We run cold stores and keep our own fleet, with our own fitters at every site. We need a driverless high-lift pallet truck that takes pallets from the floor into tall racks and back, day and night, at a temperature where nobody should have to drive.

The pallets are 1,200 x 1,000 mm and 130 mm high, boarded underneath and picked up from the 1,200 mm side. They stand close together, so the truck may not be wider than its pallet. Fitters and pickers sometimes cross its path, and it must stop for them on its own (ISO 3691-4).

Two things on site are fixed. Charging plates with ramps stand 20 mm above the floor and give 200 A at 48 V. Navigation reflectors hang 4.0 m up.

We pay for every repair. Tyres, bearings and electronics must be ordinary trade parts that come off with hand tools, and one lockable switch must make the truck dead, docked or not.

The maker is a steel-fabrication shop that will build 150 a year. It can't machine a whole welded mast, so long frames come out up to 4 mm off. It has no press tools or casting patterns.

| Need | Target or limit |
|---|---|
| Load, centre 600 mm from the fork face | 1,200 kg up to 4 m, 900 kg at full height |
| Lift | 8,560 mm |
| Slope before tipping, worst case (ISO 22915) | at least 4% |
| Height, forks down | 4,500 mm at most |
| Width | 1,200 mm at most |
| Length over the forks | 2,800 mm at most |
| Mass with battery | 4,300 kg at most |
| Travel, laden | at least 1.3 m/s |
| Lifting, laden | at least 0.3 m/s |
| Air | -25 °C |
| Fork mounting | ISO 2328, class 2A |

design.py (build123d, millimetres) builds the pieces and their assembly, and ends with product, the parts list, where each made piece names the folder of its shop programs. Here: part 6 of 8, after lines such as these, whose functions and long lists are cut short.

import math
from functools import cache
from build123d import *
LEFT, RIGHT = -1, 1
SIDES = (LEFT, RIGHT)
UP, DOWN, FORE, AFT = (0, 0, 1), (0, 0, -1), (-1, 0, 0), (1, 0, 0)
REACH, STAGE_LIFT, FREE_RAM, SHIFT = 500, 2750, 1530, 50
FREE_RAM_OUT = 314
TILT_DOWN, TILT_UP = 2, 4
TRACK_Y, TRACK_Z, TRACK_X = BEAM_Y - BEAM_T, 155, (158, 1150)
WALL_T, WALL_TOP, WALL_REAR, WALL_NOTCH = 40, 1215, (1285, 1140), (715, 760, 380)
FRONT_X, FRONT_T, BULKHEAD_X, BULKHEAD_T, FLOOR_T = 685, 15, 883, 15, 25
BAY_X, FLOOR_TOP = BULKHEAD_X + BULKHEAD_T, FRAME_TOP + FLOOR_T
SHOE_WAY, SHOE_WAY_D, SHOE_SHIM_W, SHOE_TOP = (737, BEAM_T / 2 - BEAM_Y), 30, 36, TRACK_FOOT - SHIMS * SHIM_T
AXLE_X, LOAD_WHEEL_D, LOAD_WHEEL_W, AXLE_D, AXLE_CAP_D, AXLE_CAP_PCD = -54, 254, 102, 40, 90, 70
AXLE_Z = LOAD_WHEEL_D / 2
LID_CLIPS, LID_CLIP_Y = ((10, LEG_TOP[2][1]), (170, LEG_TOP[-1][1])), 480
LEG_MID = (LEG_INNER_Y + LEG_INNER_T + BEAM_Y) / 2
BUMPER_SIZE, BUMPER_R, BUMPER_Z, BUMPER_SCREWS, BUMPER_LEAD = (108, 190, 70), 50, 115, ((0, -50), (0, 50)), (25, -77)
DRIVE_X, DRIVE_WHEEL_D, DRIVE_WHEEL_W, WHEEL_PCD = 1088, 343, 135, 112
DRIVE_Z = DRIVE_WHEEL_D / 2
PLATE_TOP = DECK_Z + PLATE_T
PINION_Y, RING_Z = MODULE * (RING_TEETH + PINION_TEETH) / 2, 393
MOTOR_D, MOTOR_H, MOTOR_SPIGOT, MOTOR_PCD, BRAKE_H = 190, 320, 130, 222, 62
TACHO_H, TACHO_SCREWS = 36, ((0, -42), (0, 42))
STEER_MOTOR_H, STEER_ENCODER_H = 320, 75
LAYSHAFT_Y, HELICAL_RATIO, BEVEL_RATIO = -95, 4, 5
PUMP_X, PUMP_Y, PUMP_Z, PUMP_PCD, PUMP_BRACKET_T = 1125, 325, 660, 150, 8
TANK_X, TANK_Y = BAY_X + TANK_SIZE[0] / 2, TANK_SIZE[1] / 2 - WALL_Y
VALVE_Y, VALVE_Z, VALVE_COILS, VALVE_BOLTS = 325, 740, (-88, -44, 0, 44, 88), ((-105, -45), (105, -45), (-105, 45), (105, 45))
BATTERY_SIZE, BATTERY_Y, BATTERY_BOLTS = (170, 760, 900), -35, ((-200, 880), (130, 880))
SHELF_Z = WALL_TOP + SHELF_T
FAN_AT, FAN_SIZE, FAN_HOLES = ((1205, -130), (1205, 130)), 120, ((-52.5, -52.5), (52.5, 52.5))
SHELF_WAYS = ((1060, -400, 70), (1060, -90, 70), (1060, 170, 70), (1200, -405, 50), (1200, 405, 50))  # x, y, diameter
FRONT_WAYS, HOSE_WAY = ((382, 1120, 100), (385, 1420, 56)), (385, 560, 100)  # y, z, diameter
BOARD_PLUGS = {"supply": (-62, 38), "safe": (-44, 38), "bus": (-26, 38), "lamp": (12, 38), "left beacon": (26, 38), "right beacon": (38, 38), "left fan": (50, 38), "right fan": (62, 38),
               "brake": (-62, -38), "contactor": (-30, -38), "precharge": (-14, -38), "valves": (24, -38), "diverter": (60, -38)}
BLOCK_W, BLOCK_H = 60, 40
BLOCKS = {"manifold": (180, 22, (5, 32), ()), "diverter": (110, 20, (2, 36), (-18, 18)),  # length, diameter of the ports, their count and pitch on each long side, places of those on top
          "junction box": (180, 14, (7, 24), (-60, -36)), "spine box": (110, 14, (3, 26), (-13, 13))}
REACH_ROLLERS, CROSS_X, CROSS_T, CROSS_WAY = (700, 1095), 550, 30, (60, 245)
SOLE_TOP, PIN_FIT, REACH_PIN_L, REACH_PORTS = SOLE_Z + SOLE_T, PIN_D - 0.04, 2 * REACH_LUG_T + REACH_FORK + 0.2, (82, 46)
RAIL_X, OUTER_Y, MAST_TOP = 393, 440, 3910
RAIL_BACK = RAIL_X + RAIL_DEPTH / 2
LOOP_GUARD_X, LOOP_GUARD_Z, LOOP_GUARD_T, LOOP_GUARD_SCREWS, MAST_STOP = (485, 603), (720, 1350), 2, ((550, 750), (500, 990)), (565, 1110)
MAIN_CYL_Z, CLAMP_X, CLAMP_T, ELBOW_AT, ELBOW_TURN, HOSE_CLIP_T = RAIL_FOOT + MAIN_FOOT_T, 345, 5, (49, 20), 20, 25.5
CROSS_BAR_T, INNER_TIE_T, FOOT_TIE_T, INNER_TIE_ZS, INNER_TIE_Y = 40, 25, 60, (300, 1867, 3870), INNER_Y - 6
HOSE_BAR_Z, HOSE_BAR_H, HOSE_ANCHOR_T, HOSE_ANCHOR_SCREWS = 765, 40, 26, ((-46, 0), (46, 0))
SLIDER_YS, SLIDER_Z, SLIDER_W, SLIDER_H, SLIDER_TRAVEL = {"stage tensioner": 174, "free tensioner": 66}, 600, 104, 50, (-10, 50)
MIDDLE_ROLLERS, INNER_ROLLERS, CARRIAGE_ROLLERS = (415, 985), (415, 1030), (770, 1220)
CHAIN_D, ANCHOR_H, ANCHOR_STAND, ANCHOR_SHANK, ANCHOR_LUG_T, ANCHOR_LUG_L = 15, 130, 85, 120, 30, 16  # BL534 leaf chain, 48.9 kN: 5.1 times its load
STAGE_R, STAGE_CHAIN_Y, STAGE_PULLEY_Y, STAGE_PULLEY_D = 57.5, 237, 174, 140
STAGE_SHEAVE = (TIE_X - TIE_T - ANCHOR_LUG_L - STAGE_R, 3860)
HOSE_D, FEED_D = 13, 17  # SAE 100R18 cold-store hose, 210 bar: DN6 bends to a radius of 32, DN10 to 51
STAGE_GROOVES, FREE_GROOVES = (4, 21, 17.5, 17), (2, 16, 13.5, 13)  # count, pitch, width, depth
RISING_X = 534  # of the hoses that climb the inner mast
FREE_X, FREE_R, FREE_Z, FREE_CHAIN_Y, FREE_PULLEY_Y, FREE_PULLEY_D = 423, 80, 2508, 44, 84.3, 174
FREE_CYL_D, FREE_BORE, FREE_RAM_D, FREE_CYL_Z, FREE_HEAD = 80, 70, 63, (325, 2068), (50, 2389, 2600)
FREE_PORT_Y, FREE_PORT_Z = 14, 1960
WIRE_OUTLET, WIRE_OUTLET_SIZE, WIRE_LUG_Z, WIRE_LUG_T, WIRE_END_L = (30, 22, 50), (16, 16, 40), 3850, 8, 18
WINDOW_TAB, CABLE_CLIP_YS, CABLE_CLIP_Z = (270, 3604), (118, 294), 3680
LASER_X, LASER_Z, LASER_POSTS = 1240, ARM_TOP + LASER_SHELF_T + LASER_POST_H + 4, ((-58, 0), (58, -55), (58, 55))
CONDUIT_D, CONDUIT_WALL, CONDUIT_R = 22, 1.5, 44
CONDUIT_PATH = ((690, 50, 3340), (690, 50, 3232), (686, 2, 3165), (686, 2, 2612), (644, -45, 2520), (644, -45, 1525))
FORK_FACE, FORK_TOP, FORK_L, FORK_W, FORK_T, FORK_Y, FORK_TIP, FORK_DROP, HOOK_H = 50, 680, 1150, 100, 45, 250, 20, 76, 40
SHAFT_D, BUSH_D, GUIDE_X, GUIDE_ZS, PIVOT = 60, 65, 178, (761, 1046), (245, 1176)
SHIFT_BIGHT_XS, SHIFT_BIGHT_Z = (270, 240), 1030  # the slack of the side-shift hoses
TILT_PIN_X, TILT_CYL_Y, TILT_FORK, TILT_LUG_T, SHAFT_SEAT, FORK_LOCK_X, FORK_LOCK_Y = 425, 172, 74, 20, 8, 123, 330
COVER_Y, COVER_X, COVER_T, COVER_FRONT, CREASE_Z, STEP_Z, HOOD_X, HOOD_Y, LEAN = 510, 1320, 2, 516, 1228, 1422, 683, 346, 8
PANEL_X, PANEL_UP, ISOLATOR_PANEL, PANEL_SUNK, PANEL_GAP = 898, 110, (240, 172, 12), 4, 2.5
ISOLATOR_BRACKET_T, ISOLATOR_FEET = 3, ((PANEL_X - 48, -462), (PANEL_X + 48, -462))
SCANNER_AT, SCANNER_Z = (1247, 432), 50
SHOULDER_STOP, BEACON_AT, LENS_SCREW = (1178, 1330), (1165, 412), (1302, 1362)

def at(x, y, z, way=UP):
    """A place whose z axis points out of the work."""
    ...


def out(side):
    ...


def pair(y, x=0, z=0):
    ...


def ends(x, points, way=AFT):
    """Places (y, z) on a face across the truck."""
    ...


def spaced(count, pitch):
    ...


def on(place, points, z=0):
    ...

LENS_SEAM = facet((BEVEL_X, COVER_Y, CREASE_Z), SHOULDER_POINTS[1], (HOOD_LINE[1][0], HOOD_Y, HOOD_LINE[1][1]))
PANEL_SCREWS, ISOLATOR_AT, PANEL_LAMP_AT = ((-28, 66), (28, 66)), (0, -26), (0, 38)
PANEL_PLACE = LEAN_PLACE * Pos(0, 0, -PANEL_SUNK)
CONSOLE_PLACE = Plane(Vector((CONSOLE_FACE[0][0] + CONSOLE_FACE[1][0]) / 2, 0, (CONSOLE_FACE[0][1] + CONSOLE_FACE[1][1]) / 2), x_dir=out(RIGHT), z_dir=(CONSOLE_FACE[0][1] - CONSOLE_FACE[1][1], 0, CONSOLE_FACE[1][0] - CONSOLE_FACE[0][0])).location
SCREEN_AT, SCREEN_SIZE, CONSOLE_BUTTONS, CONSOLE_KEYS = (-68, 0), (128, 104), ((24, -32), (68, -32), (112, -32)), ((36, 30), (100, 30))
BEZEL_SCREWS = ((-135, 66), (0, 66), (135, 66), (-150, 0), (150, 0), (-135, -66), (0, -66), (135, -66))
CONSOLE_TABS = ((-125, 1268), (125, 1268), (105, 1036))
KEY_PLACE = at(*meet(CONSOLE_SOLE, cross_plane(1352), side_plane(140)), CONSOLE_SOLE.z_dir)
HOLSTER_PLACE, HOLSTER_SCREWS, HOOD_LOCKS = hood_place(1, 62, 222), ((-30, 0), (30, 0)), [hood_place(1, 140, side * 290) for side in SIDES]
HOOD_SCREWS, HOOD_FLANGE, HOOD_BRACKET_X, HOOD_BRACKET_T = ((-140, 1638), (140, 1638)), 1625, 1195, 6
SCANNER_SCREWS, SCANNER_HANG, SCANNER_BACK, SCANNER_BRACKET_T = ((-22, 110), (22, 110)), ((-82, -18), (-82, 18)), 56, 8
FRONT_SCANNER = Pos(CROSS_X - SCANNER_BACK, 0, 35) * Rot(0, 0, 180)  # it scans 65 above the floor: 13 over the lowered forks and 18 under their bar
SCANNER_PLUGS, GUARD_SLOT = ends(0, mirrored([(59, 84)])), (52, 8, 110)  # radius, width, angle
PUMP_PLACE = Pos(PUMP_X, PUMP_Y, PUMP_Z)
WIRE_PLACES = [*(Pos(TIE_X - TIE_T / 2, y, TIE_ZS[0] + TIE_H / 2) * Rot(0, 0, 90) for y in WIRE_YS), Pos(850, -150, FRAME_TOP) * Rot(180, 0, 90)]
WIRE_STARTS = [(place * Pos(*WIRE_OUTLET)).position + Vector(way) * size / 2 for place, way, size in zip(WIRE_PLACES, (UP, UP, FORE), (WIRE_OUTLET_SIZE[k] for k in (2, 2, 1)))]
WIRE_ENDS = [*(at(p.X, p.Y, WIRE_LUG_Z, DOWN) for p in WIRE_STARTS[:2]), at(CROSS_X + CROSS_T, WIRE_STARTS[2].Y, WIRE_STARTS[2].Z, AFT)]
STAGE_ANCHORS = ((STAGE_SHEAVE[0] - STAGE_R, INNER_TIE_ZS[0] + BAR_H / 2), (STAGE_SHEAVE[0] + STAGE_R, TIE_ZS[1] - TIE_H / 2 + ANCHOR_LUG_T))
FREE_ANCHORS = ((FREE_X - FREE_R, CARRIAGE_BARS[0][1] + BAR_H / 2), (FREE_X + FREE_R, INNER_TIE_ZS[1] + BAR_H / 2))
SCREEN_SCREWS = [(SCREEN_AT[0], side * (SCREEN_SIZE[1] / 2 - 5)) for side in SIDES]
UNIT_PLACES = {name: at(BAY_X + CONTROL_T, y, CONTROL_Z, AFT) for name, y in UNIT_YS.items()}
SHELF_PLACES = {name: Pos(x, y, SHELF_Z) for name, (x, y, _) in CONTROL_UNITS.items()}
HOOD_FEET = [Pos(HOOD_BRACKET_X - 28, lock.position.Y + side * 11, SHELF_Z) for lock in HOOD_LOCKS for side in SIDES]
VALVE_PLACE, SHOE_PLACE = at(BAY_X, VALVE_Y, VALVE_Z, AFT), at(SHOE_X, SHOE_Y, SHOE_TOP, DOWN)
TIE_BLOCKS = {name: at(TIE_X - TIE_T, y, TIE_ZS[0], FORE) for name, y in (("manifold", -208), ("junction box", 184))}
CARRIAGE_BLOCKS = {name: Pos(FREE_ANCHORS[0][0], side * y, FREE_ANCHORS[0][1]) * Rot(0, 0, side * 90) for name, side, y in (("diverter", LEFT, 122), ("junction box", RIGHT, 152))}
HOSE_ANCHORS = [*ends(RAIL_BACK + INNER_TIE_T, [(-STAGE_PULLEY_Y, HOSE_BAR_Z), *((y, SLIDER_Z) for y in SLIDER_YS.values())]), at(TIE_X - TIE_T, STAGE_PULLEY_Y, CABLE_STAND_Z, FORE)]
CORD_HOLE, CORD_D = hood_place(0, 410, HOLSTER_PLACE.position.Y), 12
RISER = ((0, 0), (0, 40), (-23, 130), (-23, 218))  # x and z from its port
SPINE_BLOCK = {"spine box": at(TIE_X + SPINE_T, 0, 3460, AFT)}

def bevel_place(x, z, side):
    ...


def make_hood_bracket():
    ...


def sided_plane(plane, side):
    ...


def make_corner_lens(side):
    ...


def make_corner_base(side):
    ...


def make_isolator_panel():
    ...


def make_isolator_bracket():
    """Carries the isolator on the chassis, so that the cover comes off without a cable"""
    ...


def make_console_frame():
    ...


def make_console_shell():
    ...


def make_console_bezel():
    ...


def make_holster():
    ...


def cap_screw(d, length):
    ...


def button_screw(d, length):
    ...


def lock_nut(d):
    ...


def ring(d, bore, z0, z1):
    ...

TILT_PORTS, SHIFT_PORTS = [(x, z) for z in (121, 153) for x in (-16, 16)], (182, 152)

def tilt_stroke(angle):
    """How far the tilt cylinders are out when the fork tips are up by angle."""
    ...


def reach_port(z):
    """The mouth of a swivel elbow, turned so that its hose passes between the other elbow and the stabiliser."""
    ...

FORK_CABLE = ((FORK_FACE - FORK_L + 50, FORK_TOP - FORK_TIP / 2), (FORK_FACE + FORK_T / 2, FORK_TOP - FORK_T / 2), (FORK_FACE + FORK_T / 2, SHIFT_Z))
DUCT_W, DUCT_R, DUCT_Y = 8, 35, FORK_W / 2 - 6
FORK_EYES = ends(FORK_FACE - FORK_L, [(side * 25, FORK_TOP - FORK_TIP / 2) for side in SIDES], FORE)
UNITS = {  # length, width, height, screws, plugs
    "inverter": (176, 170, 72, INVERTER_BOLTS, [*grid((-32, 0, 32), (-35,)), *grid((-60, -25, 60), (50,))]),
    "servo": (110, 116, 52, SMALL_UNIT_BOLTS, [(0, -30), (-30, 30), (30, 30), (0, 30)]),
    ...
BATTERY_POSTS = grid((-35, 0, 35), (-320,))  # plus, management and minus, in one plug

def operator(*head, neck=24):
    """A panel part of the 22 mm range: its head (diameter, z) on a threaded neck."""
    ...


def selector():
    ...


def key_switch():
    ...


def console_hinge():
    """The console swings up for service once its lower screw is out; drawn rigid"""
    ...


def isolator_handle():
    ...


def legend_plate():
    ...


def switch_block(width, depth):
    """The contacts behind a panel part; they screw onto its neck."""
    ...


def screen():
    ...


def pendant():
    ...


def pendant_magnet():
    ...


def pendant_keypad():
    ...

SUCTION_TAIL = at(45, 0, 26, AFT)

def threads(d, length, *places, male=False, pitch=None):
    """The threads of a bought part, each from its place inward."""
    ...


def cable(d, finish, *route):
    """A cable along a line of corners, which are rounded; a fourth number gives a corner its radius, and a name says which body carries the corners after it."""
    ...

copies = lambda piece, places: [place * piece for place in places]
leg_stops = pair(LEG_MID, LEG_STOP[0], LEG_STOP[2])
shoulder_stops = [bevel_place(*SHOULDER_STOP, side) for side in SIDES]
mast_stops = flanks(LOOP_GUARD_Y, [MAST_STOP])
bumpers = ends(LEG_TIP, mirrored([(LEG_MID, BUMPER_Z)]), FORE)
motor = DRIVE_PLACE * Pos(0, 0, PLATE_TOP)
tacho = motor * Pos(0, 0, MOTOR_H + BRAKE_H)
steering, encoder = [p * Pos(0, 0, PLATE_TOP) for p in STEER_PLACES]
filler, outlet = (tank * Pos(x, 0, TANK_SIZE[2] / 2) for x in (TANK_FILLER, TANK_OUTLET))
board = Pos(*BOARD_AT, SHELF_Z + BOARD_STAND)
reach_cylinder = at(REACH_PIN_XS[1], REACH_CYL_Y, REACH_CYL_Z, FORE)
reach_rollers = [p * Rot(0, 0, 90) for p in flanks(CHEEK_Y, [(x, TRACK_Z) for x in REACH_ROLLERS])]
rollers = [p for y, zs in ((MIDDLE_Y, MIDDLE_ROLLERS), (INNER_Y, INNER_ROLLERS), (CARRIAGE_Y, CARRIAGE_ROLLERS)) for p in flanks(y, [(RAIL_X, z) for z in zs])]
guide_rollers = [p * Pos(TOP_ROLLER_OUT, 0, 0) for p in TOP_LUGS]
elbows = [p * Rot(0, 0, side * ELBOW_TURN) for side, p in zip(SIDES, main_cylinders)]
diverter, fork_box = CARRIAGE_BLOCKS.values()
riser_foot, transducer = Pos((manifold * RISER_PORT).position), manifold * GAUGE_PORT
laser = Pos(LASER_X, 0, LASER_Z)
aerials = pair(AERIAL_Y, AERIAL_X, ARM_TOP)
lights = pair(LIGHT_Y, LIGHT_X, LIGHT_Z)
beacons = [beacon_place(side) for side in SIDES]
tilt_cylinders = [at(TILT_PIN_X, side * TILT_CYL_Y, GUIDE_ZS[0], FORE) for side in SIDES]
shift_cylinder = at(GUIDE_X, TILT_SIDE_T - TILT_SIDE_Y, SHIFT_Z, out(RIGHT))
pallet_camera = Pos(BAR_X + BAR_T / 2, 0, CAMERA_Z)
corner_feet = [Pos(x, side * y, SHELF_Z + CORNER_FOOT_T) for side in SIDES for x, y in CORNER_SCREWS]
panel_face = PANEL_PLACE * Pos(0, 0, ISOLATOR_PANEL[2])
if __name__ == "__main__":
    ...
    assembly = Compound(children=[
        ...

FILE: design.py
        *copies(make_hood_bracket(), pair(HOOD_LOCKS[1].position.Y)),  # Hood bracket
        *copies(button_screw(6, 12), [p * Pos(0, 0, HOOD_BRACKET_T) for p in HOOD_FEET]),  # Hood bracket screw
        Location() * make_corner_base(LEFT),  # Left corner base-1
        Location() * make_corner_base(RIGHT),  # Right corner base-1
        *copies(ring(18, 6.4, 0, 1.6), corner_feet),  # Corner washer
        *copies(cap_screw(6, 20), [p * Pos(0, 0, 1.6) for p in corner_feet]),  # Corner screw
        sided_plane(LENS_SEAM, LEFT).location * make_corner_lens(LEFT),  # Left corner lens-1
        sided_plane(LENS_SEAM, RIGHT).location * make_corner_lens(RIGHT),  # Right corner lens-1
        *copies(button_screw(4, 12), [bevel_place(*LENS_SCREW, side) for side in SIDES]),  # Lens screw
        *copies(operator((40, 0), (40, 34), (28, 48)), beacons),  # Beacon
        Location() * make_isolator_bracket(),  # Isolator bracket-1
        *copies(cap_screw(8, 25), on(Pos(), ISOLATOR_FEET, SHELF_Z + ISOLATOR_BRACKET_T)),  # Isolator bracket screw
        PANEL_PLACE * make_isolator_panel(),  # Isolator panel-1
        *copies(button_screw(4, 25), on(panel_face, PANEL_SCREWS)),  # Isolator panel screw
        *copies(legend_plate(), on(panel_face, [ISOLATOR_AT])),  # Isolator legend
        *copies(isolator_handle(), on(panel_face, [ISOLATOR_AT], 6)),  # Isolator handle
        *copies(switch_block(70, 64), on(PANEL_PLACE, [ISOLATOR_AT], -ISOLATOR_BRACKET_T)),  # Isolator
        *copies(operator((26, 0), (26, 6), (18, 12)), on(panel_face, [PANEL_LAMP_AT])),  # Power lamp
        Location() * make_console_frame(),  # Console frame-1
        Location() * make_console_shell(),  # Console shell-1
        *copies(console_hinge(), ends(COVER_X, CONSOLE_TABS[:2])),  # Console hinge
        KEY_PLACE * key_switch(),  # Key switch-1
        *copies(button_screw(5, 12), ends(COVER_X + 3, CONSOLE_TABS)),  # Console screw
        *copies(lock_nut(5), ends(COVER_X - COVER_T, CONSOLE_TABS, FORE) + [p * at(0, 0, -COVER_T, DOWN) for p in on(HOLSTER_PLACE, HOLSTER_SCREWS)]),  # Cover nut
        *copies(lock_nut(4), [p * at(0, 0, 0, DOWN) for p in on(PANEL_PLACE, PANEL_SCREWS, -ISOLATOR_BRACKET_T) + on(CONSOLE_PLACE, (*SCREEN_SCREWS, *BEZEL_SCREWS), -COVER_T)]),  # Panel nut
        CONSOLE_PLACE * make_console_bezel(),  # Console bezel-1
        *copies(button_screw(4, 14), on(CONSOLE_PLACE, BEZEL_SCREWS, 5)),  # Bezel screw
        *copies(screen(), on(CONSOLE_PLACE, [SCREEN_AT])),  # Screen
        *copies(button_screw(4, 12), on(CONSOLE_PLACE, SCREEN_SCREWS, 3)),  # Screen screw
        *copies(operator((29, 0), (29, 8), (23, 8), (23, 10)), on(CONSOLE_PLACE, [CONSOLE_BUTTONS[0]])),  # Reset button
        *copies(operator((29, 0), (29, 8), (23, 8), (23, 10)), on(CONSOLE_PLACE, [CONSOLE_BUTTONS[1]])),  # Start button
        *copies(operator((29, 0), (29, 8), (23, 8), (23, 10)), on(CONSOLE_PLACE, [CONSOLE_BUTTONS[2]])),  # Halt button
        *copies(selector(), on(CONSOLE_PLACE, CONSOLE_KEYS)),  # Selector
        *copies(switch_block(32, 32), on(CONSOLE_PLACE, CONSOLE_BUTTONS + CONSOLE_KEYS, -COVER_T) + on(PANEL_PLACE, [PANEL_LAMP_AT], -ISOLATOR_BRACKET_T) + [KEY_PLACE * Pos(0, 0, -COVER_T)]),  # Contact block
        HOLSTER_PLACE * make_holster(),  # Holster-1
        *copies(button_screw(5, 12), on(HOLSTER_PLACE, HOLSTER_SCREWS, COVER_T)),  # Holster screw
        HOLSTER_PLACE * Pos(0, 0, COVER_T) * pendant(),  # Pendant-1
        HOLSTER_PLACE * Pos(0, 0, COVER_T) * pendant_magnet(),  # Pendant magnet-1
        HOLSTER_PLACE * Pos(0, 0, COVER_T) * pendant_keypad(),  # Pendant keypad-1
    ])

    Y, X = out(RIGHT), AFT
    hinge = lambda name, on, at, axis, moves=None, **more: {"name": name, "type": "hinge", "on": on, "moves": moves or name, "at": list(at), "axis": list(axis), **more}
    slide = lambda name, on, moves, at, axis, low, high: {"name": name, "type": "slide", "on": on, "moves": moves, "at": list(at), "axis": list(axis), "range": [low, high]}
    hands = (("left", LEFT), ("right", RIGHT))
    free_down, free_up = -FREE_RAM_OUT, FREE_RAM - FREE_RAM_OUT
    joints = [
        hinge("steering", "chassis", (DRIVE_X, 0, 437), UP, "steering head", range=[-90, 90]),
        hinge("traction", "steering head", (DRIVE_X, -60, DRIVE_Z), Y, "drive wheel"),
        hinge("layshaft", "steering head", (DRIVE_X, LAYSHAFT_Y, 300), UP),
        hinge("traction rotor", "steering head", (DRIVE_X, 0, 400), UP),
        hinge("steering pinion", "chassis", (DRIVE_X, -PINION_Y, PLATE_TOP), UP),
        hinge("encoder pinion", "chassis", (DRIVE_X, PINION_Y, PLATE_TOP), UP),
        *(hinge(f"{hand} load wheel", "chassis", (AXLE_X, side * LEG_MID, AXLE_Z), Y) for hand, side in hands),
        slide("reach", "chassis", "mast", (REACH_ROLLERS[0], 0, TRACK_Z), FORE, 0, REACH),
        slide("main lift", "mast", "middle mast", (RAIL_X, 0, MIDDLE_ROLLERS[1]), UP, 0, STAGE_LIFT),
        slide("inner stage", "middle mast", "inner mast", (RAIL_X, 0, INNER_ROLLERS[1]), UP, 0, STAGE_LIFT),
        {**slide("free lift", "inner mast", "free ram", (FREE_X, 0, FREE_CYL_Z[1]), UP, free_down, free_up), "after": {"reach": REACH}},  # a pallet comes down beyond the legs
        slide("carriage", "inner mast", "carriage", (RAIL_X, 0, CARRIAGE_ROLLERS[1]), UP, 2 * free_down, 2 * free_up),
        hinge("tilt", "carriage", (PIVOT[0], 0, PIVOT[1]), Y, "tilt frame", range=[-TILT_DOWN, TILT_UP]),
        slide("side shift", "tilt frame", "shift frame", (GUIDE_X, 0, GUIDE_ZS[1]), Y, -SHIFT, SHIFT),
        *(joint for hand, side in hands for joint in (
            hinge(f"{hand} tilt barrel", "carriage", (TILT_PIN_X, side * TILT_CYL_Y, GUIDE_ZS[0]), Y, range=[-2, 2]),
            slide(f"{hand} tilt rod", f"{hand} tilt barrel", f"{hand} tilt rod", (TILT_PIN_X - 160, side * TILT_CYL_Y, GUIDE_ZS[0]), FORE, tilt_stroke(-TILT_DOWN), tilt_stroke(TILT_UP)),
            hinge(f"{hand} stage sheave", "middle mast", (STAGE_SHEAVE[0], side * STAGE_CHAIN_Y, STAGE_SHEAVE[1]), Y),
            hinge(f"{hand} stage pulley", "middle mast", (STAGE_SHEAVE[0], side * STAGE_PULLEY_Y, STAGE_SHEAVE[1]), Y),
            hinge(f"{hand} free sheave", "free ram", (FREE_X, side * FREE_CHAIN_Y, FREE_Z), Y),
            hinge(f"{hand} free pulley", "free ram", (FREE_X, side * FREE_PULLEY_Y, FREE_Z), Y))),
        *(hinge(f"reach roller {k + 1}", "mast", (place * Pos(0, 0, 20)).position, Y) for k, place in enumerate(reach_rollers)),
        *(hinge(f"roller {k + 1}", ("middle mast", "inner mast", "carriage")[k // 4], (place * Pos(0, 0, 20)).position, Y) for k, place in enumerate(rollers)),
        *(hinge(f"guide roller {k + 1}", "mast", (place * Pos(0, 0, 10)).position, Y) for k, place in enumerate(guide_rollers)),
        *({**slide(name, "inner mast", name, (RAIL_BACK + INNER_TIE_T / 2, y, SLIDER_Z), UP, *SLIDER_TRAVEL), "holds_by": "load"} for name, y in SLIDER_YS.items()),
    ]

    # Supply rails
    #   51.2 V, 400 A: battery plug > isolator > main fuse > main contactor > traction and pump inverters, in 70 mm2, and through a 50 A fuse the steering servo > minus bar.
    #   51.2 V, 2.3 A: 20 A fuse > precharge relay and its 22 ohms > the main contactor's load side. The contactor closes once the inverters report 90%, after about 2 s.
    #   51.2 V, 200 A: floor contacts > both poles of the charge contactor > 250 A fuse > the isolator's battery side, and minus bar. The contacts are dead unless the truck has docked.
    #   24 V, 20 A: converter, fed from behind the isolator through the 20 A fuse > guidance computer, safety controller, output board and the mast's junction boxes.
    #     So the isolator also drops the charge contactor, and makes a docked truck dead.
    #   24 V safe, 8 A: the safety controller's first relay pair > the output board's brake and valve channels. Any stop button, bumper or scanner opens it and the three drives' torque-off inputs.
    #   24 V stop, 0.6 A: its second relay pair > the contactor and precharge channels. Only a stop button or a fault opens it; the contactor stays shut through a scanner's stop.
    # Loads and their drivers
    #   traction motor, 250 A peak: traction inverter, three phases; its sensor bearing: the inverter's plug. Pump motor, 400 A peak: pump inverter, three phases.
    #   steering motor, 40 A peak: steering servo. Brake, 2.1 A, and contactor coil, 0.5 A: output board, one low-side switch each, with clamps of 52 and 26 V: the brake falls within 0.07 s.
    #   five valve coils and the diverter valve, 0.85 A each; precharge relay, two fans, two beacons and the power lamp: output board, one low-side switch and one freewheel diode each.
    #     It regulates the current of the proportional lowering valve.
    #   six stop buttons, two bumpers, three scanners and the console's six switches: 34 of the safety controller's 40 inputs, two channels each.
    #   traction and steering encoders: its encoder inputs. Reach sensor, lift sensors and the free-lift cylinder's sensor: its CANopen Safety bus.
    #   charge contactor: one of its outputs, closed only at a standstill.
    #   pressure transducer: its analogue inputs. It weighs the load in both lifts, at 0.06 bar a kg, limits the height to suit, and stops the lowering when the forks land.
    #   screen, pendant and battery management: guidance computer.
    #   navigation laser, aerials, stack lights, fork tip sensors, pallet camera and the tilt and shift cylinders' sensors: CAN and Ethernet through the junction boxes.
    # The safety controller chooses the scanners' fields, and holds the speed, by speed, steering, fork height and reach:
    #   1.5 m/s only with the mast home and the load above the front scanner's plane. With the empty forks down, that scanner looks between them and their bar.
    #   0.2 m/s for the first 0.5 m after a start, and while a pallet on the floor fills the front field, which is muted over the pallet's width only then.
    #   0.1 m/s with the mast reached out: the drive wheel then keeps 640 kg at the rated load, and stops the truck in 25 mm.
    # Oil: tank > pump > valve block > reach cylinder, and through the manifold to the lift cylinders and the carriage's diverter valve > return filter.
    #   33 l/min lift the forks at 350 mm/s. Laden, the free-lift ram needs 102 bar and the main rams 133. The oil is a cold-store grade of 150 mm2/s at -25 deg C,
    #   and then loses 13 bar in the free lift's two DN10 hoses, so the free lift moves first. With friction and cold hoses the main lift takes 157 of its 180 bar.
    BLACK, RED, ORANGE, CHAIN = "black rubber", "#b01818 plastic", "#e8560f plastic", "blackened steel"
    spot = lambda place, u=0, v=0, w=0: (place * Pos(u, v, w)).position
    aft = lambda point, x: (x, point.Y, point.Z)
    above = lambda point, z: (point.X, point.Y, z)

    def plug(name, k):
        height, plugs = UNITS.get(name, UNITS["inverter"])[2::2]
        return spot({**UNIT_PLACES, **SHELF_PLACES}[name], *plugs[k], height + 10)

    def bridge(a, z, b):
        """Up from a, across at z, and down to b."""
        a, b = Vector(a), Vector(b)
        return a, above(a, z), above(b, z), b

    def way(number, dx=0, dy=0, z=WALL_TOP - 20):
        return Vector(SHELF_WAYS[number][0] + dx, SHELF_WAYS[number][1] + dy, z)

    def down_to(a, z, hole, b):
        """From a plug on the shelf, down through a way, into a plug of the power stage."""
        return *bridge(a, z, hole)[:3], above(hole, b.Z + 45), (hole.X - 15, b.Y, b.Z), b

    def behind_the_cover(side, x, z, top, lean=0):
        """Out through the notch in the side wall, up behind the cover, and aft past the battery's gap."""
        return (x, side * 463, z - 30), (x, side * 498, z + 15), (x, side * 498, WALL_TOP - 10), (x, side * (498 - lean), top), (x + 70, side * 455, top), (BAY_X, side * 455, top)

    def ports(name, place):
        """The ports of a line block by number and face: -1 or 1 for its long sides, 0 for its top."""
        return lambda k, face: spot(place, spaced(*BLOCKS[name][2])[k], face * (BLOCK_W / 2 + 8), BLOCK_H / 2) if face else spot(place, BLOCKS[name][3][k], 0, BLOCK_H + 8)

    manifold_port, mast_port, diverter_port, fork_port, spine_port = (ports(*item) for blocks in (TIE_BLOCKS, CARRIAGE_BLOCKS, SPINE_BLOCK) for item in blocks.items())

    def over(body, x, z, y, r):
        """Forward over a sheave or pulley."""
        return body, (x + r, y, z + r, r), (x - r, y, z + r, r)

    def up_the_mast(d, side, k, rising_y):
        """From the low tie over groove k of a stage pulley, down through an anchor, and round a bight that rises at rising_y. The hoses run on the left, the cables on the right."""
        start, low, high, anchor = (mast_port(1 + k, -1), 1620, 1675, "stage tensioner") if side == RIGHT else (manifold_port((4, 3, 1, 0)[k], -1), 1680, 1900, "inner mast")
        r, y = STAGE_PULLEY_D / 2 - STAGE_GROOVES[3] + d / 2, side * (STAGE_PULLEY_Y + spaced(*STAGE_GROOVES[:2])[k])
        up, down = STAGE_SHEAVE[0] + r, STAGE_SHEAVE[0] - r
        x, z = (down, 400 - 22 * k) if k < 2 else (down if side == RIGHT else RISING_X + 8, 510 - 18 * k)
        return ("mast", start, above(start, low), (up, y, high), *over("middle mast", *STAGE_SHEAVE, y, r),
                anchor, (down, y, SLIDER_Z - 30), "inner mast", (x, y, z, 90), (x, rising_y, z, 90))

    def to_the_carriage(d, side, k, end):
        """On over the free-lift pulley and down to the carriage's line block; the cables pass the second tensioner on their way."""
        r, y = FREE_PULLEY_D / 2 - FREE_GROOVES[3] + d / 2, side * (FREE_PULLEY_Y + spaced(*FREE_GROOVES[:2])[k])
        grip = spot(HOSE_ANCHORS[2], spaced(*STAGE_GROOVES[:2])[2 + k], 0, 14) if side == RIGHT else Vector(RISING_X, y)
        rising = ("free tensioner", above(grip, SLIDER_Z - 30), above(grip, SLIDER_Z + 60), "inner mast", (RISING_X, y, 1700)) if side == RIGHT else (above(grip, SLIDER_Z - 30),)
        return cable(d, BLACK, *up_the_mast(d, side, 3 - k, grip.Y), *rising, (RISING_X, y, 1960), *over("free ram", FREE_X, FREE_Z, y, r), (FREE_X - r, y, FREE_Z - 100),
                     "carriage", (FREE_X - r, y, 1140), above(end, 1036), end)

    def to_the_mast(way_number, dy, dz, end, low):
        """Out through the front wall, into a hanging loop for the reach, and up into a line block."""
        y, z = FRONT_WAYS[way_number][0] + dy, FRONT_WAYS[way_number][1] + dz
        return (615, y, z, 70), (615, y, low, 100), "mast", (end.X, end.Y, low, 100), end

    def across_the_tilt(start, end):
        """From the carriage to the tilt frame, in an upright bight that opens and closes as the forks tilt."""
        rising, falling = SHIFT_BIGHT_XS
        return "carriage", start, aft(start, rising), (rising, start.Y, SHIFT_BIGHT_Z), (falling, end.Y, SHIFT_BIGHT_Z), "tilt frame", aft(end, falling), end

    socket = lambda name: spot(board, *BOARD_PLUGS[name], 8)
    pole = lambda k: spot(Pos(BULKHEAD_X - BATTERY_SIZE[0] / 2, BATTERY_Y, FLOOR_TOP), *BATTERY_POSTS[k], BATTERY_SIZE[2] + 40)
    isolator = lambda u, v, w: spot(PANEL_PLACE * Pos(*ISOLATOR_AT), u, v, w)
    valve = lambda u, w: spot(VALVE_PLACE, u, -74, w)
    terminal = lambda place, d, height, k: spot(place, d / 2 + 23, 32 * (k - 1), height - 97)
    duct = lambda side: ((1268, side * 418, 480), (1200, side * 405, 1100), (1200, side * 405, 1262))
    tilt_port = lambda side, k: spot(tilt_cylinders[side == RIGHT], TILT_PORTS[k][0], -70, TILT_PORTS[k][1])
    elbow = spot(riser_foot, RISER[-1][0], 40, RISER[-1][1])
    filter_port, suction, shift_plug = spot(filler, 0, 38, 22), spot(outlet * SUCTION_TAIL), spot(shift_cylinder, 0, -25, 170)

    chains = [cable(CHAIN_D, CHAIN, fixed, (anchors[1][0], side * y, anchors[1][1] + ANCHOR_H), *over(carrier, *centre, side * y, r), lifted, (anchors[0][0], side * y, anchors[0][1] + ANCHOR_H))
              for fixed, carrier, lifted, anchors, centre, y, r in (("mast", "middle mast", "inner mast", STAGE_ANCHORS, STAGE_SHEAVE, STAGE_CHAIN_Y, STAGE_R),
                                                                    ("inner mast", "free ram", "carriage", FREE_ANCHORS, (FREE_X, FREE_Z), FREE_CHAIN_Y, FREE_R)) for side in SIDES]
    power = [
        cable(14, RED, pole(0), above(pole(0), isolator(0, 0, -45).Z), aft(isolator(0, 0, -45), pole(0).X), isolator(-35, 0, -45)),
        cable(14, RED, isolator(35, 0, -45), aft(isolator(0, 0, -45), way(0).X), way(0, 0, -12, 1235), above(way(0, 0, -12), plug("fuse", 1).Z), plug("fuse", 1)),
        cable(14, RED, plug("fuse", 0), aft(plug("fuse", 0), 1052), aft(plug("contactor", 1), 1052), plug("contactor", 1)),
        cable(14, RED, plug("contactor", 0), aft(plug("contactor", 0), 1075), aft(plug("traction", 3), 1075), plug("traction", 3)),
        cable(14, BLACK, *bridge(pole(2), 1420, plug("minus bar", 1))),
        cable(14, BLACK, *bridge(plug("minus bar", 3), 1345, way(1, 0, 18))[:3], above(way(1, 0, 18), plug("traction", 4).Z), plug("traction", 4)),
        *(cable(14, finish, plug("traction", k), aft(plug("traction", k), x), aft(plug("pump", k), x), plug("pump", k)) for finish, k, x in ((RED, 3, 1125), (BLACK, 4, 1105))),
        *(cable(14, ORANGE, plug(name, k), aft(plug(name, k), 1100), above(end, plug(name, k).Z), end)
          for name, place, d, height in (("traction", motor, MOTOR_D, MOTOR_H), ("pump", PUMP_PLACE, 180, 340)) for k in range(3) for end in [terminal(place, d, height, k)]),
        *(cable(d, finish, plug(*a), aft(plug(*a), x), aft(plug(*b), x), plug(*b)) for d, finish, a, x, b in (
            (7, RED, ("contactor", 0), 1020, ("steering fuse", 0)), (7, RED, ("steering fuse", 1), 1020, ("servo", 2)), (7, BLACK, ("traction", 4), 1040, ("servo", 3)), (5, RED, ("fuse", 1), 980, ("control fuse", 1)))),
        cable(9, ORANGE, plug("servo", 0), aft(plug("servo", 0), DRIVE_X), spot(steering, 0, 0, STEER_MOTOR_H)),
        *(cable(12, finish, (x, SHOE_WAY[1], SHOE_TOP), *behind_the_cover(LEFT, x, 345, top), (end.X + 70, -412, top), (end.X + 70, -412, 1345), above(end, 1345), end)
          for finish, x, top, end in ((RED, SHOE_WAY[0] - 6.5, 1258, plug("charge contactor", 0)), (BLACK, SHOE_WAY[0] + 6.5, 1245, plug("charge contactor", 1)))),
        cable(12, RED, *bridge(plug("charge contactor", 2), 1345, plug("charge fuse", 0))),
        cable(12, RED, plug("charge fuse", 1), above(plug("charge fuse", 1), 1372), (810, -380, 1372), aft(isolator(0, 0, -45), 810), isolator(-35, 0, -45)),
        cable(12, BLACK, *bridge(plug("charge contactor", 3), 1350, plug("minus bar", 0))),
        cable(5, RED, *down_to(plug("converter", 0), 1385, way(0, -18, 8), plug("control fuse", 0))),
        cable(5, BLACK, *bridge(plug("minus bar", 2), 1370, plug("converter", 1))),
        cable(5, RED, *bridge(plug("converter", 0), 1325, plug("precharge", 1))),
        cable(5, RED, *down_to(plug("precharge", 0), 1305, way(0, 8, 14), plug("contactor", 0))),
    ]
    controls = [
        *(cable(6, BLACK, *bridge(a, 1350 + 8 * k, b)) for k, (a, b) in enumerate((
            (plug("converter", 2), plug("computer", 1)), (plug("converter", 4), plug("safety", 0)), (plug("converter", 5), socket("supply")), (plug("safety", 3), socket("safe")),
            (plug("computer", 8), socket("bus")), (plug("computer", 7), plug("safety", 1)), (pole(1), plug("computer", 0)), (plug("safety", 4), plug("charge contactor", 4)),
            *((socket(f"{hand} fan"), (x - 56, y + 30, SHELF_Z + 25)) for (hand, _), (x, y) in zip(hands, FAN_AT))))),
        cable(5, BLACK, *bridge(socket("lamp"), 1400, (PANEL_X, -400, 0))[:3], spot(PANEL_PLACE, *PANEL_LAMP_AT, -35)),
        cable(6, BLACK, *down_to(socket("contactor"), 1290, way(1, -8, -22), plug("contactor", 2))),
        cable(5, BLACK, *bridge(socket("precharge"), 1315, plug("precharge", 2))),
        *(cable(7, BLACK, *down_to(plug("safety", k), 1356 + 4 * k, hole, end)) for k, hole, end in ((2, way(1, 12, -12), plug("servo", 1)), (7, way(2, 0, -22), plug("traction", 5)), (23, way(2, 0, 22), plug("pump", 5)))),
        cable(6, BLACK, *bridge(socket("brake"), 1300, way(1, 22, 4))[:3], above(way(1, 22, 4), 960), (DRIVE_X, -62, 930), spot(tacho, 0, -62)),
        cable(5, BLACK, plug("traction", 5), aft(plug("traction", 5), DRIVE_X), (DRIVE_X, 90, 950), spot(motor, 0, 90, MOTOR_H)),
        cable(6, BLACK, *bridge(plug("safety", 11), 1420, way(2, 22, 0))[:3], above(way(2, 22, 0), 700), spot(encoder, 0, 0, 120), spot(encoder, 0, 0, STEER_ENCODER_H)),
        cable(6, BLACK, *bridge(plug("safety", 6), 1412, way(2, 16, -14))[:3], above(way(2, 16, -14), 980), spot(tacho, 0, 0, 90), spot(tacho, 0, 0, TACHO_H)),
        *(cable(5, BLACK, *bridge(socket("valves"), 1330, way(2, -18, u / 8))[:3], above(way(2, -18, u / 8), 900), above(end, 900), end) for u in VALVE_COILS for end in [spot(VALVE_PLACE, u, 118, 42)]),
        cable(5, BLACK, plug("safety", 12), above(plug("safety", 12), 1408), (BAY_X, FRONT_WAYS[1][0], 1408), (668, FRONT_WAYS[1][0], 1408), (672, -250, 211), (850, -250, 211), spot(WIRE_PLACES[2], 34, 0, 44)),
        cable(7, BLACK, *bridge(plug("computer", 2), 1400, way(1, 0, -4))[:3], above(way(1, 0, -4), 1165), (1300, SCREEN_AT[0], 1165), spot(CONSOLE_PLACE, *SCREEN_AT, -20)),
        *(cable(5, BLACK, *bridge(plug("safety", number), 1432, way(2, 4 * k - 10, 0))[:3], above(way(2, 4 * k - 10, 0), 1175), (1280, end.Y, end.Z + 15), end)
          for k, (number, place) in enumerate(zip((10, 14, 15, 18, 19, 22), [*on(CONSOLE_PLACE, CONSOLE_BUTTONS + CONSOLE_KEYS), KEY_PLACE])) for end in [spot(place, 0, 0, -34)]),
        cable(7, BLACK, *bridge(plug("computer", 4), 1440, spot(CORD_HOLE, 0, 0, -100))[:2], spot(CORD_HOLE, 0, 0, -100), spot(CORD_HOLE, 0, 0, 46),
              spot(HOLSTER_PLACE, -60, 70, 22), spot(HOLSTER_PLACE, 225, 70, 55), spot(HOLSTER_PLACE, 225, 0, 58), spot(HOLSTER_PLACE, 191, 0, 55)),
        *(item for hand, side in hands for n in [side == RIGHT] for leg, scanner, shoulder in [[plug("safety", k) for k in ((8, 5, 9), (20, 21, 17))[n]]] for item in (
            cable(5, BLACK, spot(bumpers[n], *BUMPER_LEAD, -6), spot(bumpers[n], *BUMPER_LEAD, -20), (-140, side * (LID_CLIP_Y - 9), 265), (34, side * (LID_CLIP_Y - 9), 265), spot(leg_stops[n], -30, 0, -22), spot(leg_stops[n], -16, 0, -22)),
            cable(7, BLACK, spot(leg_stops[n], 12, side * 11, -22), spot(leg_stops[n], 32, side * 28, -18), (153, side * (LID_CLIP_Y - 9), 250, 22), (200, side * (LID_CLIP_Y - 9), 250), (690, side * 463, 238), (723, side * 463, 238, 22), *behind_the_cover(side, 721, 324, 1385, 18), (BAY_X, side * 400, 1450), above(leg, 1450), leg),
            cable(7, BLACK, (1268, side * 418, SCANNER_Z + 150), *duct(side), (1110, side * 393, 1262), (1040, side * 330, 1392), above(scanner, 1392), scanner),
            cable(6, BLACK, spot(shoulder_stops[n], 0, 0, -39), (1140, side * 395, 1305), (1100, side * 380, 1305), (1040, side * 320, 1408), above(shoulder, 1408), shoulder),
            cable(5, BLACK, spot(beacons[n], 0, 0, -24), (1150, side * 405, 1285), (1100, side * 385, 1285), above(socket(f"{hand} beacon"), 1310), socket(f"{hand} beacon")))),
    ]
    harness = [
        *(cable(9, BLACK, start, above(start, FRONT_WAYS[1][1] + dz), (start.X, FRONT_WAYS[1][0] + dy, FRONT_WAYS[1][1] + dz), *to_the_mast(1, dy, dz, mast_port(k, 1), 900 + 20 * k))
          for start, k, dy, dz in ((plug("computer", 6), 3, 12, 0), (plug("safety", 16), 4, 0, 12), (socket("diverter"), 5, -12, 0))),
        cable(7, BLACK, "mast", mast_port(2, 1), above(mast_port(2, 1), 1420), (608, 30, 1360), (608, 30, 330), (608, *CROSS_WAY), (530, *CROSS_WAY), spot(FRONT_SCANNER, -25, 0, 170), spot(FRONT_SCANNER, -25, 0, 150)),
        cable(5, BLACK, "mast", *bridge(mast_port(1, 1), 1395, spot(transducer, 0, 0, 60))),
        cable(6, BLACK, "mast", mast_port(6, 1), above(mast_port(6, 1), 1400), (620, 405, 1380), (MAST_STOP[0], 405, 1380), spot(mast_stops[1], 0, 0, -57), spot(mast_stops[1], 0, 0, -38)),
        cable(5, BLACK, "mast", *(p for side, stop in zip(SIDES, mast_stops) for p in (spot(stop, 8, 0, -38), spot(stop, 8, 0, -67), (MAST_STOP[0] + 8, side * 395, 1365), (608, side * 395, 1365))[::-side])),
        cable(12, BLACK, "mast", mast_port(0, 1), above(mast_port(0, 1), 1420), (*CONDUIT_PATH[-1][:2], 1420), *((*p, CONDUIT_R) for p in CONDUIT_PATH[-2:0:-1]), (*CONDUIT_PATH[0][:2], 3360), spine_port(2, -1)),
        *(cable(5, BLACK, "mast", start, above(start, 1634), *on_the_way, spot(place, 75, 0, 44), spot(place, 34, 0, 44))
          for start, on_the_way, place in zip((mast_port(0, -1), mast_port(6, -1)), ((), [spot(WIRE_PLACES[1], u, 40, 44) for u in (20, 75)]), WIRE_PLACES)),
        cable(7, BLACK, "mast", spine_port(1, 1), above(spine_port(1, 1), 3630), (LASER_X + 7, 0, 3850), spot(laser, 7)),
        *(item for side in SIDES for n in [side == RIGHT] for item in (
            cable(5, BLACK, "mast", spine_port(2 * n, 1), above(spine_port(2 * n, 1), 3630), (1262, side * 30, 3852), (1285, side * 100, 3852), spot(aerials[n], 0, -side * 24, -20)),
            cable(5, BLACK, "mast", spine_port(n, 0), aft(spine_port(n, 0), 790), (790, side * 85, 3460), (692, side * 85, 3710), (665, side * 85, 3710), (665, side * 100, CABLE_CLIP_Z + 9), (665, side * 340, CABLE_CLIP_Z + 9),
                  (665, side * 390, 3710), (690, side * 440, 3710), spot(lights[n], 0, 0, 55), spot(lights[n], 0, 0, 14)))),
        *(to_the_carriage(9, RIGHT, k, fork_port(k, 0)) for k in range(2)),

        cable(9, BLACK, *up_the_mast(9, RIGHT, 0, 4), *((RISING_X, 4, z) for z in (SLIDER_Z - 30, HOSE_BAR_Z)), (RISING_X, 45, 1100), (RISING_X, 45, 1700), (FREE_X + 35, 20, 1700)),
        cable(5, BLACK, "carriage", fork_port(3, -1), aft(fork_port(3, -1), 420), (405, 150, 1076), (300, 120, 1076), (300, -197, 1076), spot(diverter, 75, 0, 90), spot(diverter, 75, 0, 35)),
        *(cable(4, BLACK, "carriage", start, aft(start, 400), (400, start.Y, 811), (300, 80, 811), (300, side * 100, GUIDE_ZS[0]), f"{hand} tilt barrel", (300, side * (TILT_CYL_Y - 32), GUIDE_ZS[0]))
          for hand, side in hands for start in [fork_port(int(side == RIGHT), -1)]),
        cable(4, BLACK, "carriage", fork_port(0, 1), aft(fork_port(0, 1), 270), (250, -60, 971), "tilt frame", above(shift_plug, 971), shift_plug),
        cable(6, BLACK, "carriage", fork_port(1, 1), aft(fork_port(1, 1), 270), (250, 60, 986), "shift frame", (115, 45, 966), spot(pallet_camera, 0, 20, 80), spot(pallet_camera, 0, 20, 48)),
        *(cable(3, BLACK, "carriage", start, aft(start, 270), (250, 90, 981), "shift frame", (115, 70, 981), (115, y, 966), (115, y, z2), (x1, y, z2), (x1, y, z1, DUCT_R), (x0, y, z0, 9),
                (x0, side * FORK_Y + eye.position.Y, z0, 9), spot(Pos(0, side * FORK_Y, 0) * eye, 0, 0, -29))
          for side in SIDES for k, eye in enumerate(FORK_EYES) for start, y, ((x0, z0), (x1, z1), (_, z2)) in [(fork_port(3 + side + k, 1), side * FORK_Y + DUCT_Y, FORK_CABLE)]),
    ]
    wires = [cable(1, "steel", fixed, start, moving, spot(end, 0, 0, WIRE_END_L))  # they pay out of the sensors' drums
             for (fixed, moving), start, end in zip((("mast", "middle mast"), ("mast", "middle mast"), ("chassis", "mast")), WIRE_STARTS, WIRE_ENDS)]
    hoses = [
        cable(32, BLACK, suction, (1250, TANK_Y, suction.Z, 80), (1262, TANK_Y + 30, 585), (1262, PUMP_Y, 585, 80), spot(PUMP_PLACE, 54, 0, -75)),
        cable(FEED_D, BLACK, spot(PUMP_PLACE, -54, 0, -75), above(valve(-22, 52), 585), valve(-22, 52)),
        cable(20, BLACK, valve(-66, 52), above(valve(-66, 52), 560), (950, -150, 560), (1000, -200, 860), (filter_port.X, -240, filter_port.Z), filter_port),
        *(cable(10, BLACK, valve(u, 20), above(valve(u, 20), 530 - 14 * k), (1000, 410 + 12 * k, 500 - 14 * k), (1256, 428 + 12 * k, 500 - 14 * k), (1256, 428 + 12 * k, 236), (1256 + 14 * k, 352, 236), spot(port, 0, 0, run), spot(port))
          for k, (u, z, run) in enumerate(zip((-66, -22), REACH_PORTS, (80, 55))) for port in [reach_cylinder * reach_port(z)]),
        *(cable(d, BLACK, start, above(start, z), (790, y, z), (790, y, FRONT_WAYS[0][1] + dz, 90), *to_the_mast(0, y - FRONT_WAYS[0][0], dz, end, 760 + 20 * k), *more)
          for k, (d, start, y, z, dz, end, more) in enumerate(((HOSE_D, valve(66, 20), 385, 585, 18, manifold_port(1, 1), ()), (HOSE_D, valve(22, 20), 368, 560, -12, manifold_port(3, 1), ()),
                                                               (FEED_D, valve(66, 52), 405, 545, 0, Vector(elbow.X, 74, 1500), ((elbow.X, 74, elbow.Z, 150), elbow))))),
        *(cable(FEED_D, BLACK, "mast", start, above(start, 1370), (620, side * 345, 1370), (620, side * 345, 1602), (585, side * 400, 1602), (580, end.Y, 1602), above(end, 1602), end)
          for side in SIDES for start, end in [(manifold_port(4 * (side == LEFT), 1), spot(elbows[side == RIGHT], ELBOW_AT[0], 0, ELBOW_AT[1] + 50))]),
        *(cable(FEED_D, BLACK, *up_the_mast(FEED_D, LEFT, k, y), (RISING_X, y, SLIDER_Z - 30), (RISING_X, y, 1100), (RISING_X, side * FREE_PORT_Y, 1500), (RISING_X, side * FREE_PORT_Y, FREE_PORT_Z))
          for k, (side, y) in enumerate(zip(SIDES, (-36, -14)))),
        *(to_the_carriage(HOSE_D, LEFT, k, diverter_port(k, 0)) for k in range(2)),
        *(item for k in range(2) for start, left, onward, right in [(diverter_port(k, 1), tilt_port(LEFT, 1 - k), tilt_port(LEFT, 3 - k), tilt_port(RIGHT, 3 - k))] for item in (
            cable(8, BLACK, "carriage", start, aft(start, 420), (420, left.Y, 996), above(left, 996), "left tilt barrel", left),
            cable(8, BLACK, "left tilt barrel", onward, above(onward, 871 + 12 * k), "right tilt barrel", above(right, 871 + 12 * k), right))),
        *(cable(8, BLACK, *across_the_tilt(diverter_port(k, -1), spot(shift_cylinder, 27, 0, z))) for k, z in enumerate(SHIFT_PORTS)),
    ]
    cables = chains + power + controls + harness + wires + hoses

    product = {
        "name": "Driverless high-reach pallet truck for cold stores",
        "yearly": 150,
        "pieces": {
            "Floor": {"folder": "floor", "material": "structural steel S355", "finish": "black paint"},
            "Reach track": {"folder": "reach_track", "material": "structural steel S355", "finish": "black paint"},
            "Left leg beam": {"folder": "left_leg_beam", "material": "structural steel S355", "finish": "black paint"},
            "Right leg beam": {"folder": "right_leg_beam", "material": "structural steel S355", "finish": "black paint"},
            "Frame side": {"folder": "frame_side", "material": "structural steel S355", "finish": "black paint"},
            "Left side wall": {"folder": "left_side_wall", "material": "mild steel S235", "finish": "black paint"},
            "Right side wall": {"folder": "right_side_wall", "material": "mild steel S235", "finish": "black paint"},
            "Front wall": {"folder": "front_wall", "material": "mild steel S235", "finish": "black paint"},
            "Bulkhead": {"folder": "bulkhead", "material": "mild steel S235", "finish": "black paint"},
            "Left ballast block": {"folder": "left_ballast_block", "material": "mild steel S235", "finish": "black paint"},
            "Right ballast block": {"folder": "right_ballast_block", "material": "mild steel S235", "finish": "black paint"},
            "Ballast bolt": {"bought": "ISO4017 M16x70"},
            "Ballast dowel": {"bought": "ISO2338 20x50"},
            "Stabiliser": {"folder": "stabiliser", "material": "steel C45", "finish": "zinc steel"},
            "Stabiliser stud": {"bought": "ROD M20x60"},
            "Stabiliser shim": {"bought": "shim washer 60 x 21 x 2", "finish": "zinc steel", "material": "steel", "grams": 39},
            "Rear plate": {"folder": "rear_plate", "material": "mild steel S235", "finish": "black paint"},
            "Counterweight": {"folder": "counterweight", "material": "mild steel S235", "finish": "black paint"},
            "Rear plate screw": {"bought": "ISO10642 M12x50"},
            "Skirt": {"folder": "skirt", "material": "mild steel S235", "finish": "black paint"},
            "Skirt screw": {"bought": "ISO10642 M8x40"},
            "Charging block": {"bought": "charging collector, two sprung poles with 15 mm of stroke, 60 V 200 A", "finish": "black plastic", "grams": 500},
            "Charging contact": {"bought": "charging collector, two sprung poles with 15 mm of stroke, 60 V 200 A", "finish": "copper", "material": "copper", "grams": 150},
            "Collector shim": {"folder": "collector_shim", "material": "steel DC01", "finish": "zinc steel"},
            "Collector screw": {"bought": "ISO4762 M8x30"},
            "Scanner bracket": {"folder": "scanner_bracket", "material": "mild steel S235", "finish": "black paint"},
            "Scanner housing": {"bought": "safety laser scanner, 275 degrees, 24 V 7 W, heated", "finish": "#f2a900 plastic", "grams": 700, "threads": threads(6, 14, *ends(-SCANNER_BACK, SCANNER_SCREWS, FORE))},
            "Scanner optics": {"bought": "safety laser scanner, 275 degrees, 24 V 7 W, heated", "finish": "black plastic", "grams": 450, "threads": threads(5, 10, *SCANNER_PLUGS)},
            "Scanner display": {"bought": "safety laser scanner, 275 degrees, 24 V 7 W, heated", "finish": "#7fc47a plastic", "grams": 10},
            "Scanner lug screw": {"bought": "ISO7380 M5x8", "finish": "zinc steel"},
            "Scanner screw": {"bought": "ISO4762 M6x20"},
            "Scanner bracket screw": {"bought": "ISO4762 M6x20"},
            "Left leg plate": {"folder": "left_leg_plate", "material": "structural steel S355", "finish": "black paint"},
            "Right leg plate": {"folder": "right_leg_plate", "material": "structural steel S355", "finish": "black paint"},
            "Leg inner plate": {"folder": "leg_inner_plate", "material": "structural steel S355", "finish": "black paint"},
            "Leg web": {"folder": "leg_web", "material": "structural steel S355", "finish": "black paint"},
            "Leg lid": {"folder": "leg_lid", "material": "mild steel S235", "finish": "black paint"},
            "Leg bolt": {"bought": "countersunk socket screw M16x50, class 10.9", "finish": "zinc steel", "material": "steel", "grams": 85, "threads": threads(16, 41, Pos(0, 0, -9), male=True)},
            "Leg screw": {"bought": "ISO10642 M8x35", "finish": "blackened steel"},
            "Leg dowel": {"bought": "ISO2338 20x50", "finish": "blackened steel"},
            "Load tyre": {"bought": "polyurethane load wheel 254 x 102, 1,700 kg at 6 km/h, 2,500 kg at rest or creeping", "finish": "#c9962b plastic", "material": "polyurethane", "grams": 2250},
            "Load wheel hub": {"bought": "polyurethane load wheel 254 x 102, 1,700 kg at 6 km/h, 2,500 kg at rest or creeping", "finish": "dark grey paint", "material": "cast iron", "grams": 9800},
            "Wheel bearing outer ring": {"bought": "ball bearing 6208-2RS", "finish": "steel", "material": "steel", "grams": 240},
            "Wheel bearing inner ring": {"bought": "ball bearing 6208-2RS", "finish": "steel", "material": "steel", "grams": 130},
            "Axle spacer": {"folder": "axle_spacer", "material": "free-cutting steel 11SMnPb30", "finish": "zinc steel"},
            "Bearing spacer": {"folder": "bearing_spacer", "material": "free-cutting steel 11SMnPb30", "finish": "steel"},
            "Load axle": {"folder": "load_axle", "material": "alloy steel 42CrMo4", "finish": "steel"},
            "Hub cap": {"folder": "hub_cap", "material": "stainless steel 304", "finish": "stainless steel"},
            "Hub cap screw": {"bought": "ISO7380 M5x12", "finish": "zinc steel"},
            "Axle screw": {"bought": "ISO7380 M8x16", "finish": "zinc steel"},
            "Bumper": {"bought": "foam safety bumper 108 x 190 x 70 on an aluminium base, 45 mm of overtravel, with cable gland, two channels, 24 V", "finish": "black plastic", "grams": 450},
            "Bumper screw": {"bought": "ISO7380 M4x8", "finish": "blackened steel"},
            "Stop shroud": {"bought": "emergency stop shroud with two ears", "finish": "yellow plastic", "grams": 14},
            "Shroud screw": {"bought": "ISO7380 M4x6", "finish": "zinc steel"},
            "Stop collar": {"bought": "emergency stop legend ring 44", "finish": "yellow plastic", "grams": 3},
            "Stop button": {"bought": "emergency stop button, 22 mm, twist release", "finish": "#d81e1e plastic", "grams": 40, "threads": threads(22, 24, Pos(), male=True, pitch=1.5)},
            "Stop contacts": {"bought": "contact block, 2 NC, 24 V 6 A", "finish": "black plastic", "grams": 30, "threads": threads(22, 25, Pos(), pitch=1.5)},
